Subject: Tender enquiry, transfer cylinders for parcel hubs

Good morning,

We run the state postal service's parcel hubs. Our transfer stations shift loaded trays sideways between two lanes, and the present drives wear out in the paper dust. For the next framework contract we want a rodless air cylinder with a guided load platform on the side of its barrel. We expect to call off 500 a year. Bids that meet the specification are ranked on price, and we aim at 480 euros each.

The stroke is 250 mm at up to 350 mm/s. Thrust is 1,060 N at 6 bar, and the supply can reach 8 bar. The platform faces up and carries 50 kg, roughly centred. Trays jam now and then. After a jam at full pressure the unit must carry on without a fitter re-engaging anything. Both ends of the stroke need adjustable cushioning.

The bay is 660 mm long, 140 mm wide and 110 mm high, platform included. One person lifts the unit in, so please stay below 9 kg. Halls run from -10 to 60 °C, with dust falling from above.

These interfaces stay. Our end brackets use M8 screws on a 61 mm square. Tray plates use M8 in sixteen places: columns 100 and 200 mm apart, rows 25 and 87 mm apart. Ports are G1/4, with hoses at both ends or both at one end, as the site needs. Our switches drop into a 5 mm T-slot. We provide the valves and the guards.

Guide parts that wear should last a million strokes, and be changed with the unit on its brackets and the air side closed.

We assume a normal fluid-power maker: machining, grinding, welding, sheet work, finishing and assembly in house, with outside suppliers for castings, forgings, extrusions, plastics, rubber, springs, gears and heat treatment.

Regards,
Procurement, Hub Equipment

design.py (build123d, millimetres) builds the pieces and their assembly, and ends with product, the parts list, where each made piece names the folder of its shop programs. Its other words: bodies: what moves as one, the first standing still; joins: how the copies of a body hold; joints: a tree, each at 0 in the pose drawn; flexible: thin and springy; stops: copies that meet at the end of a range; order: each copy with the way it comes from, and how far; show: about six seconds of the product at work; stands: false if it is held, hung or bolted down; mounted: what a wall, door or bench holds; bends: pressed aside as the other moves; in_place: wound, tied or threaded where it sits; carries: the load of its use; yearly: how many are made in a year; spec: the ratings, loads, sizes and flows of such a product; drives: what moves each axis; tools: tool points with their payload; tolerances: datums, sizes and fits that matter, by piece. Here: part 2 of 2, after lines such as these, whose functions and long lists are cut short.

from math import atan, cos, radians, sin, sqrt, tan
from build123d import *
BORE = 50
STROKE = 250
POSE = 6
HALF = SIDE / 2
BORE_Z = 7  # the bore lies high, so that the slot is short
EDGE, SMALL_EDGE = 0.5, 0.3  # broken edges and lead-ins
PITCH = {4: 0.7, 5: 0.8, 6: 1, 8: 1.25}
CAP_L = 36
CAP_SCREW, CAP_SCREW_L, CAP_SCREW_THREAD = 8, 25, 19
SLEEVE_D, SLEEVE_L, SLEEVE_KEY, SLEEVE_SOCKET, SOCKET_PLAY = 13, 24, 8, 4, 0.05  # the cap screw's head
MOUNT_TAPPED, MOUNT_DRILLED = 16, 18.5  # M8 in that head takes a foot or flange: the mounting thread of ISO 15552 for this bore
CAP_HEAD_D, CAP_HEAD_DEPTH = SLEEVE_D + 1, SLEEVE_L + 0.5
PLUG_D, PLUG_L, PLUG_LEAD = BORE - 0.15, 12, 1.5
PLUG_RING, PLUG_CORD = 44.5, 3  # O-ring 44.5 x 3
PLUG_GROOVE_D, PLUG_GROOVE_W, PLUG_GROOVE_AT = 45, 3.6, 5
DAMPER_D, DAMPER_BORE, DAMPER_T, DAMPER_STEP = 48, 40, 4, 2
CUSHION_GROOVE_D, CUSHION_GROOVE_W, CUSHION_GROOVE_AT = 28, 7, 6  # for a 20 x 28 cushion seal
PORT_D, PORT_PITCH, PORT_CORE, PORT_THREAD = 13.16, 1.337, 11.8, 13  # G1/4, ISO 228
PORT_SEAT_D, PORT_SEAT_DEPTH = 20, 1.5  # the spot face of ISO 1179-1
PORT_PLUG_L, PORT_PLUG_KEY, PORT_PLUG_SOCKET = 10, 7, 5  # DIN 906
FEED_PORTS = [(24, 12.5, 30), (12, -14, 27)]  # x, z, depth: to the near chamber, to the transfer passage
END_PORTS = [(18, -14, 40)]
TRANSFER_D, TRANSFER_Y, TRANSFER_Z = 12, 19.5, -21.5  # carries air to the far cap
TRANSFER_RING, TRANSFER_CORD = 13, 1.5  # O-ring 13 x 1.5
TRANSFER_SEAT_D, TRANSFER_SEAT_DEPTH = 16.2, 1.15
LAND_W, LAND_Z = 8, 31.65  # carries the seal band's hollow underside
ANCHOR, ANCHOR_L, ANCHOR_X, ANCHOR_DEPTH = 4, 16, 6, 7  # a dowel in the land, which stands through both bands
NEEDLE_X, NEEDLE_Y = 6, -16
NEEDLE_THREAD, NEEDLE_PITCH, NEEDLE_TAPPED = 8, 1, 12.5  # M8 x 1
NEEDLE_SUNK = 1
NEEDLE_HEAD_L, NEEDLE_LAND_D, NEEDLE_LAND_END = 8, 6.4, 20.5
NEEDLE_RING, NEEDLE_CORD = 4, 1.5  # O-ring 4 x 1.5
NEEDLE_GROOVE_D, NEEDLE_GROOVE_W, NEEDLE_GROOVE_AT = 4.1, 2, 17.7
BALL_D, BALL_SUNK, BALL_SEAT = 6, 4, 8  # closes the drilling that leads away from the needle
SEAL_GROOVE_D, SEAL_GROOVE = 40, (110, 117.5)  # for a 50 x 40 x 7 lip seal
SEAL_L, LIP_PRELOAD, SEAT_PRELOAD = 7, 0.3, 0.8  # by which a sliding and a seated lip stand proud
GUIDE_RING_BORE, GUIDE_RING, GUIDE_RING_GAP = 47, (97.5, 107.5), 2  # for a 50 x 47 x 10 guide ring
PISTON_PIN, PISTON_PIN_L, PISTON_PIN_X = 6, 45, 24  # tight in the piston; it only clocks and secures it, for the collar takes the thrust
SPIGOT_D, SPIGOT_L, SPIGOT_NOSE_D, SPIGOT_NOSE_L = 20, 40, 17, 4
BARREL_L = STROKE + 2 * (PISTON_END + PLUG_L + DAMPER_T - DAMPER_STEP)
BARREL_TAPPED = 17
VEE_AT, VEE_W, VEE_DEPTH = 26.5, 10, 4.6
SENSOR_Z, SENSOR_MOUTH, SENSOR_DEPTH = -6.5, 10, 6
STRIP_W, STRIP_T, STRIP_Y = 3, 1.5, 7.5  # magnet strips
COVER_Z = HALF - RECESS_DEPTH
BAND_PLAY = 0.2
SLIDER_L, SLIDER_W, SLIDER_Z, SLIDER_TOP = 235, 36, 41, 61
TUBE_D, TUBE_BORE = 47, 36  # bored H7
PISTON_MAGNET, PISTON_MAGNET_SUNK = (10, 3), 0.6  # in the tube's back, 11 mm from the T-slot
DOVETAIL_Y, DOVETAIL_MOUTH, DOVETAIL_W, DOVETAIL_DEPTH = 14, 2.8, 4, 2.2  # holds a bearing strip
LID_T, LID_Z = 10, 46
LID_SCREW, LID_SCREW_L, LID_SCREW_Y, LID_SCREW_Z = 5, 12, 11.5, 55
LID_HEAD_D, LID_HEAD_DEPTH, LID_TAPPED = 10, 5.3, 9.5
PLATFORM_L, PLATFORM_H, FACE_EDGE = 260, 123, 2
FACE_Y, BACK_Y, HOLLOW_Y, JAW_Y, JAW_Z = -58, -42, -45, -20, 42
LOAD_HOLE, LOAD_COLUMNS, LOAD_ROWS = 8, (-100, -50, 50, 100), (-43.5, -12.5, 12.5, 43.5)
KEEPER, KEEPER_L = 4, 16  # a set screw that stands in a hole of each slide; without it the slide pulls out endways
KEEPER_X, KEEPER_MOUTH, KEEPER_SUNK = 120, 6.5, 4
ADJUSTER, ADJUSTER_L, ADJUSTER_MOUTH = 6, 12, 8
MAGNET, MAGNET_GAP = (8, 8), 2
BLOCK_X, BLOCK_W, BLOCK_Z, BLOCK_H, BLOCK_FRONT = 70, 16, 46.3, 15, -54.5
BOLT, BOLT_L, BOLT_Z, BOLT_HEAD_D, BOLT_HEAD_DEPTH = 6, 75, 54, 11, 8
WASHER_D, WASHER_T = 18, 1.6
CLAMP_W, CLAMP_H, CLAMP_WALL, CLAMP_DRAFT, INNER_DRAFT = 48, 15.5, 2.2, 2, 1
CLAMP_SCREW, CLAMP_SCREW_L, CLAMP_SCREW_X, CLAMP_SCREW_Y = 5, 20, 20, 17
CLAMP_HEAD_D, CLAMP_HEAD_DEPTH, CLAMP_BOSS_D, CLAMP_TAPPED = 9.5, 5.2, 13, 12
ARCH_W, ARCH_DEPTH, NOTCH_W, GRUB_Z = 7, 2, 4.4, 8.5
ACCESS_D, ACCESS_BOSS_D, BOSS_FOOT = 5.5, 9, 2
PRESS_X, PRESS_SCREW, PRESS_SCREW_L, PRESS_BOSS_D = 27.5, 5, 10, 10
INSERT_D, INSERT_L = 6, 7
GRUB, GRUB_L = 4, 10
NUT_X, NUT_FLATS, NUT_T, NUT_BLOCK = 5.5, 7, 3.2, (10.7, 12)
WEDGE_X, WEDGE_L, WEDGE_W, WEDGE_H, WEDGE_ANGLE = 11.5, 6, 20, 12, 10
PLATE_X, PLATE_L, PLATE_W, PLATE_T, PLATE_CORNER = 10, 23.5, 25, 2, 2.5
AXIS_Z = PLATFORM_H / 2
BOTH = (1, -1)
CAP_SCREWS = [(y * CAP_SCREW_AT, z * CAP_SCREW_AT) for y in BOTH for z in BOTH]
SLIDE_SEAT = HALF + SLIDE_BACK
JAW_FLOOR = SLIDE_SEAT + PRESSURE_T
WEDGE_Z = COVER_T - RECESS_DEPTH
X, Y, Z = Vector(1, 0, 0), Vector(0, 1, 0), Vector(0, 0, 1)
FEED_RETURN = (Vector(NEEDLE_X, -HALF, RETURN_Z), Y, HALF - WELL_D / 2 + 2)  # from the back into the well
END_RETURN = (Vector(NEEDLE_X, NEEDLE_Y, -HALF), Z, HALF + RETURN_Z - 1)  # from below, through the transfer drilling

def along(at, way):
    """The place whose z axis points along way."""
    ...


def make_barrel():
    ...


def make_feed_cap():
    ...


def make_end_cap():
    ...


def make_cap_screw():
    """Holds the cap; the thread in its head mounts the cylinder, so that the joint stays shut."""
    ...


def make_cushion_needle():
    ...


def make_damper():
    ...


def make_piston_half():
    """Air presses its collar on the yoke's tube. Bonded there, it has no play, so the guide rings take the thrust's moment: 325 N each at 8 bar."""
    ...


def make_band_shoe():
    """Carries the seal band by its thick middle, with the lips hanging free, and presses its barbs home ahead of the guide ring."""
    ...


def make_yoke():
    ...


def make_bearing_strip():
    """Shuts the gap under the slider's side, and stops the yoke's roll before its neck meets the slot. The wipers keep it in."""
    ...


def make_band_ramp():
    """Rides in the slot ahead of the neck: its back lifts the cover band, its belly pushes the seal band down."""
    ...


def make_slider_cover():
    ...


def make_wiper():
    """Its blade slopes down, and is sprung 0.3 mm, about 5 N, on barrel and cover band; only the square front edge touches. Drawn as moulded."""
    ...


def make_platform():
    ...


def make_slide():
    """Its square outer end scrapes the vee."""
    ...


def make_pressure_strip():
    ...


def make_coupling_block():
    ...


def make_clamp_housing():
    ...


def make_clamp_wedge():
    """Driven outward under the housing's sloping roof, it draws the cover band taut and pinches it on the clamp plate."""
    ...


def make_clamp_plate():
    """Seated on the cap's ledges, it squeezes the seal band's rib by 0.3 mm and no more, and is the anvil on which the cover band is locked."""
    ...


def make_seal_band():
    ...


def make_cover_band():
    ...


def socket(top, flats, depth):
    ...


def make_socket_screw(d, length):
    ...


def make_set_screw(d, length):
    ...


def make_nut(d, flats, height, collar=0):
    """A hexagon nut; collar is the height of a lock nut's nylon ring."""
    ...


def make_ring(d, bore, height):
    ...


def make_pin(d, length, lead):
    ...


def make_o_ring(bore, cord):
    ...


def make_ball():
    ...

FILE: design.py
def make_lip_seal(d, bore, length, outside, inside):
    """A U-ring, its heel at z = 0; its lips stand proud of the faces that they seal, by outside and inside."""
    inner, outer, lip = bore / 2, d / 2, (d - bore) / 8
    with BuildPart() as seal:
        with BuildSketch(Plane.XZ):
            Polygon((inner + 0.1, 0), (outer - 0.4, 0), (outer - 0.4, length / 2), (outer + outside, length - 1), (outer - lip / 2, length),
                    (outer - lip, length), ((inner + outer) / 2 + 0.4, length / 2), ((inner + outer) / 2 - 0.4, length / 2), (inner + lip, length),
                    (inner + lip / 2, length), (inner - inside, length - 1), (inner + 0.1, length / 2), align=None)
        revolve(axis=Axis.Z)
    return seal.part


def make_guide_ring():
    with BuildPart() as ring:
        add(make_ring(BORE - 0.1, GUIDE_RING_BORE, GUIDE_RING[1] - GUIDE_RING[0] - BAND_PLAY))
        with Locations((0, BORE / 2)):
            Box(GUIDE_RING_GAP, BORE / 2, BORE, mode=Mode.SUBTRACT)
    return ring.part


def make_magnet_strip():
    with BuildPart() as strip:
        Box(BARREL_L - 1, STRIP_W, STRIP_T)
    return strip.part


def make_port_plug():
    with BuildPart() as plug:
        Cylinder(PORT_D / 2, PORT_PLUG_L, align=(Align.CENTER, Align.CENTER, Align.MAX))
        chamfer(plug.edges().filter_by(GeomType.CIRCLE), EDGE)
        socket(0, PORT_PLUG_KEY, PORT_PLUG_SOCKET)
    return plug.part


if __name__ == "__main__":
    frame = Location((0, 0, AXIS_Z))
    carriage = frame * Location((POSE, 0, 0))
    turns = [Rot(0, 0, 0), Rot(0, 0, 180)]
    caps = right, left = [frame * turn * Pos(BARREL_L / 2, 0, 0) for turn in turns]
    clamps = [cap * Pos(0, 0, HALF) for cap in caps]
    ends = [carriage * turn for turn in turns]
    pistons = [end * Pos(0, 0, BORE_Z) for end in ends]
    lids = [end * Pos(SLIDER_L / 2, 0, 0) for end in ends]
    blocks = [carriage * Pos(end * BLOCK_X, 0, 0) for end in BOTH]
    # A slide's place: on the barrel's face, under its keeper screw
    slides = [carriage * Location(Plane((end * KEEPER_X, -VEE_AT, side * HALF), end * X, side * Z)) for side in BOTH for end in BOTH]
    spare_port = left * along((FEED_PORTS[1][0], HALF - PORT_SEAT_DEPTH, FEED_PORTS[1][1]), Y)

    barrel, feed_cap, end_cap, platform, yoke = make_barrel(), make_feed_cap(), make_end_cap(), make_platform(), make_yoke()
    piston_half, shoe, needle, damper, ramp = make_piston_half(), make_band_shoe(), make_cushion_needle(), make_damper(), make_band_ramp()
    slider_cover, wiper, block, slide, pressure_strip = make_slider_cover(), make_wiper(), make_coupling_block(), make_slide(), make_pressure_strip()
    housing, wedge, plate, seal_band, cover_band = make_clamp_housing(), make_clamp_wedge(), make_clamp_plate(), make_seal_band(), make_cover_band()
    bearing_strip, cap_screw, clamp_screw = make_bearing_strip(), make_cap_screw(), make_socket_screw(CLAMP_SCREW, CLAMP_SCREW_L)
    cover_screw, bolt = make_socket_screw(LID_SCREW, LID_SCREW_L), make_socket_screw(BOLT, BOLT_L)
    adjuster, press_screw, grub = make_set_screw(ADJUSTER, ADJUSTER_L), make_set_screw(PRESS_SCREW, PRESS_SCREW_L), make_set_screw(GRUB, GRUB_L)
    bolt_nut, grub_nut, washer = make_nut(BOLT, 10, 5.2, collar=1.8), make_nut(GRUB, NUT_FLATS, NUT_T), make_ring(WASHER_D, 6.4, WASHER_T)
    piston_pin, anchor_pin, keeper = make_pin(PISTON_PIN, PISTON_PIN_L, 0.6), make_pin(ANCHOR, ANCHOR_L, 0.4), make_set_screw(KEEPER, KEEPER_L)
    plug_ring, transfer_ring, needle_ring = make_o_ring(PLUG_RING, PLUG_CORD), make_o_ring(TRANSFER_RING, TRANSFER_CORD), make_o_ring(NEEDLE_RING, NEEDLE_CORD)
    piston_seal = make_lip_seal(BORE, SEAL_GROOVE_D, SEAL_L, LIP_PRELOAD, SEAT_PRELOAD)
    cushion_seal = make_lip_seal(CUSHION_GROOVE_D, SPIGOT_D, CUSHION_GROOVE_W - EDGE, SEAT_PRELOAD, LIP_PRELOAD)
    guide_ring, magnet_strip, ball, insert = make_guide_ring(), make_magnet_strip(), make_ball(), make_ring(INSERT_D, PRESS_SCREW, -INSERT_L)

    assembly = Compound(children=[
        frame * barrel,  # Barrel-1
        right * end_cap,  # End cap-1
        left * feed_cap,  # Feed cap-1
        *[cap * along((CAP_L - CAP_HEAD_DEPTH, y, z), X) * cap_screw for cap in caps for y, z in CAP_SCREWS],  # Cap screw
        *[cap * along((-PLUG_GROOVE_AT, 0, BORE_Z), X) * plug_ring for cap in caps],  # Plug O-ring
        *[cap * along((TRANSFER_SEAT_DEPTH / 2, front * TRANSFER_Y, TRANSFER_Z), X) * transfer_ring for cap, front in ((right, -1), (left, 1))],  # Transfer O-ring
        *[cap * along((CUSHION_GROOVE_W / 2 - CUSHION_GROOVE_AT, 0, BORE_Z), -X) * cushion_seal for cap in caps],  # Cushion seal
        *[cap * along((DAMPER_STEP - PLUG_L, 0, BORE_Z), -X) * damper for cap in caps],  # Damper
        *[cap * Pos(NEEDLE_X, NEEDLE_Y, HALF - NEEDLE_SUNK) * needle for cap in caps],  # Cushion needle
        *[cap * Pos(NEEDLE_X, NEEDLE_Y, HALF - NEEDLE_SUNK - NEEDLE_GROOVE_AT) * needle_ring for cap in caps],  # Needle O-ring
        *[cap * along(at + way * BALL_SUNK, way) * ball for cap, (at, way, _) in ((right, END_RETURN), (left, FEED_RETURN))],  # Sealing ball
        spare_port * make_port_plug(),  # Port plug-1
        *[frame * Pos(0, side * STRIP_Y, COVER_Z - STRIP_T / 2) * magnet_strip for side in BOTH],  # Magnet strip
        frame * seal_band,  # Seal band-1
        frame * cover_band,  # Cover band-1
        *[cap * Pos(ANCHOR_X, 0, LAND_Z - ANCHOR_DEPTH) * anchor_pin for cap in caps],  # Anchor pin
        *[cap * Pos(PLATE_X + PLATE_L / 2, 0, COVER_Z - PLATE_T) * plate for cap in caps],  # Clamp plate
        *[clamp * Pos(WEDGE_X, 0, WEDGE_Z) * wedge for clamp in clamps],  # Clamp wedge
        *[clamp * housing for clamp in clamps],  # Clamp housing
        *[clamp * Pos(CLAMP_SCREW_X, side * CLAMP_SCREW_Y, CLAMP_H - CLAMP_HEAD_DEPTH) * clamp_screw for clamp in clamps for side in BOTH],  # Clamp screw
        *[clamp * along((PRESS_X, 0, BOSS_FOOT), -Z) * insert for clamp in clamps],  # Clamp insert
        *[clamp * Pos(PRESS_X, 0, PRESS_SCREW_L + WEDGE_Z) * press_screw for clamp in clamps],  # Plate screw
        *[clamp * Location(Plane((NUT_X, 0, GRUB_Z), Z, X)) * grub_nut for clamp in clamps],  # Wedge nut
        *[clamp * along((WEDGE_X - GRUB_L, 0, GRUB_Z), -X) * grub for clamp in clamps],  # Wedge screw
        carriage * yoke,  # Yoke-1
        *[piston * piston_half for piston in pistons],  # Piston half
        *[piston * along((PISTON_PIN_X, -PISTON_PIN_L / 2, 0), Y) * piston_pin for piston in pistons],  # Piston pin
        *[piston * along((SEAL_GROOVE[0], 0, 0), X) * piston_seal for piston in pistons],  # Piston seal
        *[piston * Location(Plane((GUIDE_RING[0] + BAND_PLAY / 2, 0, 0), -Y, X)) * guide_ring for piston in pistons],  # Guide ring
        *[piston * shoe for piston in pistons],  # Band shoe
        carriage * along((0, TUBE_D / 2 - PISTON_MAGNET_SUNK, BORE_Z), -Y) * make_pin(*PISTON_MAGNET, 0.15),  # Piston magnet-1
        *[carriage * Pos(0, side * DOVETAIL_Y, HALF) * bearing_strip for side in BOTH],  # Bearing strip
        *[end * ramp for end in ends],  # Band ramp
        *[lid * wiper for lid in lids],  # Wiper
        *[lid * slider_cover for lid in lids],  # Slider cover
        *[lid * along((LID_T - LID_HEAD_DEPTH, side * LID_SCREW_Y, LID_SCREW_Z), X) * cover_screw for lid in lids for side in BOTH],  # Cover screw
        carriage * platform,  # Platform-1
        *[place * slide for place in slides],  # Slide
        *[place * Pos(0, 0, PLATFORM_H / 2 - HALF - KEEPER_SUNK) * keeper for place in slides],  # Keeper screw
        *[carriage * Location(Plane((0, -VEE_AT, side * SLIDE_SEAT), X, side * Z)) * pressure_strip for side in BOTH],  # Pressure strip
        *[carriage * Pos(x, -VEE_AT, JAW_FLOOR + ADJUSTER_L) * adjuster for x in LOAD_COLUMNS],  # Adjusting screw
        carriage * along((0, -HALF - MAGNET_GAP, SENSOR_Z), -Y) * make_pin(*MAGNET, 0.15),  # Platform magnet-1
        *[place * block for place in blocks],  # Coupling block
        *[place * along((0, BLOCK_FRONT + BOLT_HEAD_DEPTH, BOLT_Z), -Y) * bolt for place in blocks],  # Coupling bolt
        *[place * along((0, SLIDER_W / 2, BOLT_Z), Y) * washer for place in blocks],  # Coupling washer
        *[place * Location(Plane((0, SLIDER_W / 2 + WASHER_T, BOLT_Z), X, Y)) * bolt_nut for place in blocks],  # Coupling nut
    ])


def copies(name, count, first=1):
    return [f"{name}-{n}" for n in range(first, first + count)]


def made(folder, material, finish, **more):
    return {"folder": folder, "material": material, "finish": finish, **more}


def thread(male, d, pitch, start, end):
    return {"male": male, "d": d, "pitch": pitch, "from": start, "to": end}


def cap_steps(n, cap, out):
    """Fits out one cap; out is the sign of x at its end of the cylinder."""
    return [{"put": [cap]},
            {"put": [f"Cushion seal-{n}"], "from": [-out, 0, 0], "travel": 15},
            {"put": [f"Plug O-ring-{n}"], "from": [-out, 0, 0], "travel": 15},
            {"put": [f"Transfer O-ring-{n}", f"Damper-{n}"], "from": [-out, 0, 0], "travel": 20},
            {"group": f"needle {n}", "steps": [{"put": [f"Cushion needle-{n}"]}, {"put": [f"Needle O-ring-{n}"], "from": [0, 0, -1], "travel": 15}]},
            {"put": [f"@needle {n}"], "from": [0, 0, 1], "travel": 35}]


def piston_steps(n, out):
    return [{"put": [f"Piston half-{n}"]},
            {"put": [f"Guide ring-{n}"], "from": [out, 0, 0], "travel": 70},
            {"put": [f"Piston seal-{n}"], "from": [out, 0, 0], "travel": 55},
            {"put": [f"Band shoe-{n}"], "from": [0, 0, 1], "travel": 20}]


def clamp_steps(n, out):
    return [{"put": [f"Clamp housing-{n}"]},
            {"put": [f"Clamp insert-{n}", f"Wedge nut-{n}"], "from": [0, 0, -1], "travel": 20},
            {"put": [f"Wedge screw-{n}"], "from": [-out, 0, 0], "travel": 15}]


ANODISED = "#d3d5d8 anodised aluminium"
AXIS = [POSE, 0, AXIS_Z + BORE_Z]
THRUST = 1060  # N at 6 bar

product = {
    "name": "Rodless air cylinder with side platform, 50 mm bore",
    "yearly": 500,
    "pieces": {
        "Barrel": made("barrel", "aluminium 6063-T6", ANODISED,
                       threads=[thread(False, CAP_SCREW, PITCH[CAP_SCREW], [end * BARREL_L / 2, y, z], [end * (BARREL_L / 2 - BARREL_TAPPED), y, z])
                                for end in BOTH for y, z in CAP_SCREWS]),
        "End cap": made("end_cap", "aluminium 6061-T6", ANODISED,
                        threads=[thread(False, NEEDLE_THREAD, NEEDLE_PITCH, [NEEDLE_X, NEEDLE_Y, HALF], [NEEDLE_X, NEEDLE_Y, HALF - NEEDLE_TAPPED])]),
        "Feed cap": made("feed_cap", "aluminium 6061-T6", ANODISED,
                         threads=[thread(False, NEEDLE_THREAD, NEEDLE_PITCH, [NEEDLE_X, NEEDLE_Y, HALF], [NEEDLE_X, NEEDLE_Y, HALF - NEEDLE_TAPPED])]),
        "Cap screw": made("cap_screw", "free-cutting steel 11SMnPb30", "zinc steel",
                          threads=[thread(True, CAP_SCREW, PITCH[CAP_SCREW], [0, 0, CAP_SCREW_THREAD - CAP_SCREW_L], [0, 0, -CAP_SCREW_L]),
                                   thread(False, CAP_SCREW, PITCH[CAP_SCREW], [0, 0, SLEEVE_L - SLEEVE_SOCKET], [0, 0, SLEEVE_L - MOUNT_TAPPED])]),
        "Cushion needle": made("cushion_needle", "brass C360", "brass", threads=[thread(True, NEEDLE_THREAD, NEEDLE_PITCH, [0, 0, 0], [0, 0, -NEEDLE_HEAD_L])]),
        "Damper": made("damper", "rubber NBR", "black rubber"),
        "Seal band": made("seal_band", "TPU", "#26282c plastic", flexible=True),  # polyether grade, Shore 55 D: a softer one is pushed through the slot when hot
        "Cover band": made("cover_band", "stainless spring steel 301", "stainless steel", flexible=True),
        "Clamp plate": made("clamp_plate", "stainless spring steel 301", "stainless steel"),
        "Clamp wedge": made("clamp_wedge", "mild steel S235", "blackened steel"),
        "Clamp housing": made("clamp_housing", "PA6-GF30", "#86868a plastic"),
        "Yoke": made("yoke", "aluminium 6063-T6", ANODISED),
        "Piston half": made("piston_half", "aluminium 6061-T6", ANODISED),
        "Band shoe": made("band_shoe", "acetal (POM)", "#eeeadc plastic"),
        "Bearing strip": made("bearing_strip", "acetal (POM)", "#e4e4e2 plastic"),
        "Band ramp": made("band_ramp", "acetal (POM)", "#eeeadc plastic"),
        "Wiper": made("wiper", "acetal (POM)", "#e4e4e2 plastic", flexible=True),
        "Slider cover": made("slider_cover", "aluminium 6061-T6", ANODISED),
        "Platform": made("platform", "aluminium 6063-T6", ANODISED),
        "Slide": made("slide", "acetal (POM)", "#e4e4e2 plastic"),
        "Pressure strip": made("pressure_strip", "stainless spring steel 301", "stainless steel"),
        "Coupling block": made("coupling_block", "aluminium 6061-T6", ANODISED),
        "Clamp screw": {"bought": f"ISO4762 M{CLAMP_SCREW}x{CLAMP_SCREW_L}", "finish": "zinc steel"},
        "Cover screw": {"bought": f"ISO4762 M{LID_SCREW}x{LID_SCREW_L}", "finish": "zinc steel"},  # with a locking patch, DIN 267-28
        "Coupling bolt": {"bought": f"ISO4762 M{BOLT}x{BOLT_L}", "finish": "zinc steel"},
        "Coupling washer": {"bought": "large washer ISO 7093 M6", "material": "steel", "finish": "zinc steel", "grams": 2.8},
        "Coupling nut": {"bought": f"ISO7040 M{BOLT}", "finish": "zinc steel"},
        "Adjusting screw": {"bought": f"ISO4026 M{ADJUSTER}x{ADJUSTER_L}", "finish": "zinc steel"},  # with a locking patch, DIN 267-28
        "Keeper screw": {"bought": f"ISO4026 M{KEEPER}x{KEEPER_L}", "finish": "blackened steel"},  # with a locking patch, DIN 267-28
        "Plate screw": {"bought": f"ISO4026 M{PRESS_SCREW}x{PRESS_SCREW_L}", "finish": "blackened steel"},
        "Wedge screw": {"bought": f"ISO4026 M{GRUB}x{GRUB_L}", "finish": "blackened steel"},
        "Wedge nut": {"bought": f"ISO4032 M{GRUB}"},
        "Clamp insert": {"bought": f"INSERT M{PRESS_SCREW}x{INSERT_L}"},
        "Piston pin": {"bought": f"ISO2338 {PISTON_PIN}x{PISTON_PIN_L}"},
        "Anchor pin": {"bought": f"ISO2338 {ANCHOR}x{ANCHOR_L}"},
        "Sealing ball": {"bought": f"BALL {BALL_D}"},
        "Plug O-ring": {"bought": f"ORING {PLUG_RING}x{PLUG_CORD}", "material": "rubber NBR"},
        "Transfer O-ring": {"bought": f"ORING {TRANSFER_RING}x{TRANSFER_CORD}", "material": "rubber NBR"},
        "Needle O-ring": {"bought": f"ORING {NEEDLE_RING}x{NEEDLE_CORD}", "material": "rubber NBR"},
        "Piston seal": {"bought": "polyurethane piston lip seal 50 x 40 x 7", "material": "TPU", "finish": "#c9a23a plastic", "grams": 4.5},
        "Cushion seal": {"bought": "polyurethane cushion seal 20 x 28 x 6.5", "material": "TPU", "finish": "#c9a23a plastic", "grams": 1.8},
        "Guide ring": {"bought": "split guide ring 50 x 47 x 10", "material": "acetal (POM)", "finish": "#303030 plastic", "grams": 3, "flexible": True},
        "Magnet strip": {"bought": "bonded ferrite magnet strip 3 x 1.5", "material": "ferrite", "finish": "#3a3432 plastic", "grams": 8.5},
        "Platform magnet": {"bought": "MAGNET {}x{}".format(*MAGNET)},
        "Piston magnet": {"bought": "MAGNET {}x{}".format(*PISTON_MAGNET)},
        "Port plug": {"bought": "hexagon socket pipe plug DIN 906 R1/4, precoated with thread sealant", "material": "steel", "finish": "zinc steel", "grams": 7.5,
                      "threads": [thread(True, PORT_D, PORT_PITCH, [0, 0, 0], [0, 0, -PORT_PLUG_L])]},
    },
    "tolerances": {"Barrel": {"features": [{"at": [0, 0, BORE_Z - BORE / 2], "size": "H9", "ra": 0.4}]}},  # the bore, after anodising
    "bodies": {
        "barrel": ["Barrel-1"],
        "carriage": ["Yoke-1", "Platform-1", "Platform magnet-1", "Piston magnet-1", *copies("Cover screw", 4), *copies("Adjusting screw", 4),
                     *copies("Slide", 4), *copies("Keeper screw", 4),
                     *[copy for name in ("Piston half", "Piston pin", "Piston seal", "Guide ring", "Band shoe", "Band ramp", "Bearing strip", "Wiper", "Slider cover",
                                         "Pressure strip", "Coupling block", "Coupling bolt", "Coupling washer", "Coupling nut") for copy in copies(name, 2)]],
    },
    "joins": [
        *[[f"Magnet strip-{n}", "Barrel-1", "glue"] for n in (1, 2)],
        *[[f"Damper-{n}", cap, "glue"] for n, cap in ((1, "End cap-1"), (2, "Feed cap-1"))],
        *[[f"{name}-{n}", cap, "press"] for name in ("Sealing ball", "Anchor pin") for n, cap in ((1, "End cap-1"), (2, "Feed cap-1"))],
        *[[f"Clamp insert-{n}", f"Clamp housing-{n}", "press"] for n in (1, 2)],  # knurled, and melted in against a shoulder
        *[[f"Wedge nut-{n}", f"Clamp housing-{n}", "press"] for n in (1, 2)],  # the grip only serves for fitting: the pocket's walls carry the load
        *[[ramp, "Yoke-1", "press"] for ramp in copies("Band ramp", 2)],  # the knob hooks in its keyhole, and the barrel's slot keeps it there
        *[[half, "Yoke-1", "glue"] for half in copies("Piston half", 2)],  # retaining compound, on primed faces
        *[[f"Piston pin-{n}", f"Piston half-{n}", "press"] for n in (1, 2)],
        *[[f"Band shoe-{n}", f"Piston half-{n}", "press"] for n in (1, 2)],  # the grip only serves for fitting: in the barrel, the seal band keeps the pegs in their holes
        ["Piston magnet-1", "Yoke-1", "glue"],
        ["Platform magnet-1", "Platform-1", "glue"],
    ],
    "joints": [{"name": "stroke", "type": "slide", "on": "barrel", "moves": "carriage", "at": AXIS, "axis": [1, 0, 0],
                "range": [-STROKE / 2 - POSE, STROKE / 2 - POSE]}],
    "stops": [{"joint": "stroke", "at": STROKE / 2 - POSE, "between": ["Piston half-1", "Damper-1"]},
              {"joint": "stroke", "at": -STROKE / 2 - POSE, "between": ["Piston half-2", "Damper-2"]}],
    "bends": [*[["Seal band-1", copy] for copy in ("Yoke-1", *copies("Band ramp", 2), *copies("Band shoe", 2), *copies("Piston half", 2),
                                                    *copies("Guide ring", 2), *copies("Piston seal", 2))],
              *[["Cover band-1", copy] for copy in ("Yoke-1", *copies("Band ramp", 2), *copies("Wiper", 2))],
              *[[wiper, "Barrel-1"] for wiper in copies("Wiper", 2)]],
    # Supply: filtered air, 6 bar (8 at most), from a 5/2 valve outside. The feed cap's upper port drives the carriage to the right; the end cap's port,
    # or the feed cap's lower one by way of the transfer passage, drives it to the left. There are no electrics. The user's end switches drop into the T-slot
    # in the back, where nothing sweeps their leads, and sense the piston's magnet; the platform's magnet serves the front groove.
    "drives": [{"joint": "stroke", "by": ["Barrel-1", "Piston half-1"], "rated": THRUST, "peak": 1410, "speed": 350}],
    "tools": [{"on": "Platform-1", "at": [POSE, FACE_Y, AXIS_Z], "payload_kg": 50}],
    "carries": [{"on": ["Platform-1"], "newtons": 500}],
    "order": [
        {"put": ["Barrel-1"]},
        {"put": copies("Magnet strip", 2), "from": [0, 0, 1], "travel": 10},
        {"group": "piston", "steps": [
            {"put": ["Yoke-1"]},
            {"put": ["Piston magnet-1"], "from": [0, 1, 0], "travel": 10},
            {"put": ["Band ramp-1"], "path": [[0, 6.6, 0], [90, 0, 0]]},
            {"put": ["Band ramp-2"], "path": [[0, 6.6, 0], [-90, 0, 0]]},
            {"group": "right half", "steps": piston_steps(1, 1)},
            {"put": ["@right half"], "from": [1, 0, 0], "travel": 120},
            {"put": ["Piston pin-1"], "from": [0, -1, 0], "travel": 50},
            {"group": "left half", "steps": piston_steps(2, -1)},
            {"put": ["@left half"], "from": [-1, 0, 0], "travel": 120},
            {"put": ["Piston pin-2"], "from": [0, 1, 0], "travel": 50},
            {"put": copies("Bearing strip", 2), "from": [1, 0, 0], "travel": 240}]},
        {"put": ["@piston"], "from": [1, 0, 0], "travel": 430},
        {"put": ["Seal band-1"], "in_place": "threaded"},
        # The bare platform goes over the barrel from the front; each slide is then laid in its vee and pushed into the jaw, which shuts it in
        {"group": "platform", "steps": [
            {"put": ["Platform-1"]},
            {"put": ["Platform magnet-1"], "from": [0, 1, 0], "travel": 40},
            {"put": ["Pressure strip-2"], "from": [0, 0, 1], "travel": 10}]},
        {"put": ["@platform"], "from": [0, -1, 0], "travel": 30},
        {"put": ["Slide-1", "Slide-3"], "from": [1, 0, 0], "travel": 135},
        {"put": ["Slide-2", "Slide-4"], "from": [-1, 0, 0], "travel": 135},
        {"put": ["Pressure strip-1"], "from": [1, 0, 0], "travel": 265},
        {"put": copies("Keeper screw", 2), "from": [0, 0, 1], "travel": 25},
        {"put": copies("Keeper screw", 2, 3), "from": [0, 0, -1], "travel": 25},
        {"put": copies("Adjusting screw", 4), "from": [0, 0, 1], "travel": 20},
        {"put": copies("Coupling block", 2), "from": [0, 0, 1], "travel": 20},
        {"put": copies("Coupling bolt", 2), "from": [0, -1, 0], "travel": 90},
        {"put": copies("Coupling washer", 2), "from": [0, 1, 0], "travel": 25},
        {"put": copies("Coupling nut", 2), "from": [0, 1, 0], "travel": 25},
        {"group": "end cap", "steps": [*cap_steps(1, "End cap-1", 1), {"put": ["Sealing ball-1"], "from": [0, 0, -1], "travel": 10}]},
        {"put": ["@end cap"], "from": [1, 0, 0], "travel": 55},
        {"put": copies("Cap screw", 4), "from": [1, 0, 0], "travel": 60},
        {"group": "feed cap", "steps": [*cap_steps(2, "Feed cap-1", -1), {"put": ["Sealing ball-2"], "from": [0, 1, 0], "travel": 10},
                                        {"put": ["Port plug-1"], "from": [0, -1, 0], "travel": 20}]},
        {"put": ["@feed cap"], "from": [-1, 0, 0], "travel": 55},
        {"put": copies("Cap screw", 4, 5), "from": [-1, 0, 0], "travel": 60},
        {"put": copies("Clamp plate", 2), "from": [0, 0, 1], "travel": 10},
        {"put": ["Cover band-1"], "in_place": "threaded"},
        {"put": copies("Anchor pin", 2), "from": [0, 0, 1], "travel": 20},
        *[step for n, out in ((1, 1), (2, -1)) for step in (
            {"put": [f"Wiper-{n}"], "from": [out, 0, 0], "travel": 20},
            {"put": [f"Slider cover-{n}"], "from": [out, 0, 0], "travel": 20},
            {"put": copies("Cover screw", 2, 2 * n - 1), "from": [out, 0, 0], "travel": 25})],
        *[step for n, out in ((1, 1), (2, -1)) for step in (
            {"put": [f"Clamp wedge-{n}"], "from": [0, 0, 1], "travel": 10},
            {"group": f"clamp {n}", "steps": clamp_steps(n, out)},
            {"put": [f"@clamp {n}"], "from": [0, 0, 1], "travel": 20},
            {"put": [*copies("Clamp screw", 2, 2 * n - 1), f"Plate screw-{n}"], "from": [0, 0, 1], "travel": 30})],
    ],
    "show": [{"move": {"stroke": STROKE / 2 - POSE}, "seconds": 1.2}, {"move": {"stroke": -STROKE / 2 - POSE}, "seconds": 1.8},
             {"move": {"stroke": STROKE / 2 - POSE}, "seconds": 1.8}, {"move": {"stroke": 0}, "seconds": 1.2}],
    "stands": False,
    "mounted": ["End cap-1", "Feed cap-1"],
    "spec": {
        "grams": 6750,
        "size": [BARREL_L + 2 * CAP_L, HALF - FACE_Y, None],
        "mates": [["End cap-1", "G1/4"], ["Feed cap-1", "G1/4"], ["Platform-1", "M8"], ["Cap screw-1", "M8"]],
        "work": [{"drive": "stroke", "by": "fluid", "out": "stroke", "travel": STROKE, "newtons": THRUST, "rated": 1178}],
        "flows": [{"of": "air", "bar": 8, "bore": 6, "in": [-BARREL_L / 2 - FEED_PORTS[0][0], 6 - HALF, AXIS_Z + FEED_PORTS[0][1]], "out": [-BARREL_L / 2 + 40, 0, AXIS_Z + BORE_Z]},
                  {"of": "air", "bar": 8, "bore": 6, "in": [BARREL_L / 2 + END_PORTS[0][0], 6 - HALF, AXIS_Z + END_PORTS[0][1]], "out": [BARREL_L / 2 - 40, 0, AXIS_Z + BORE_Z]}],
        "loads": [{"in": "Barrel-1", "bar": 8}, {"on": "Platform-1", "newtons": 500, "way": [0, 1, 0]}],
    },
}
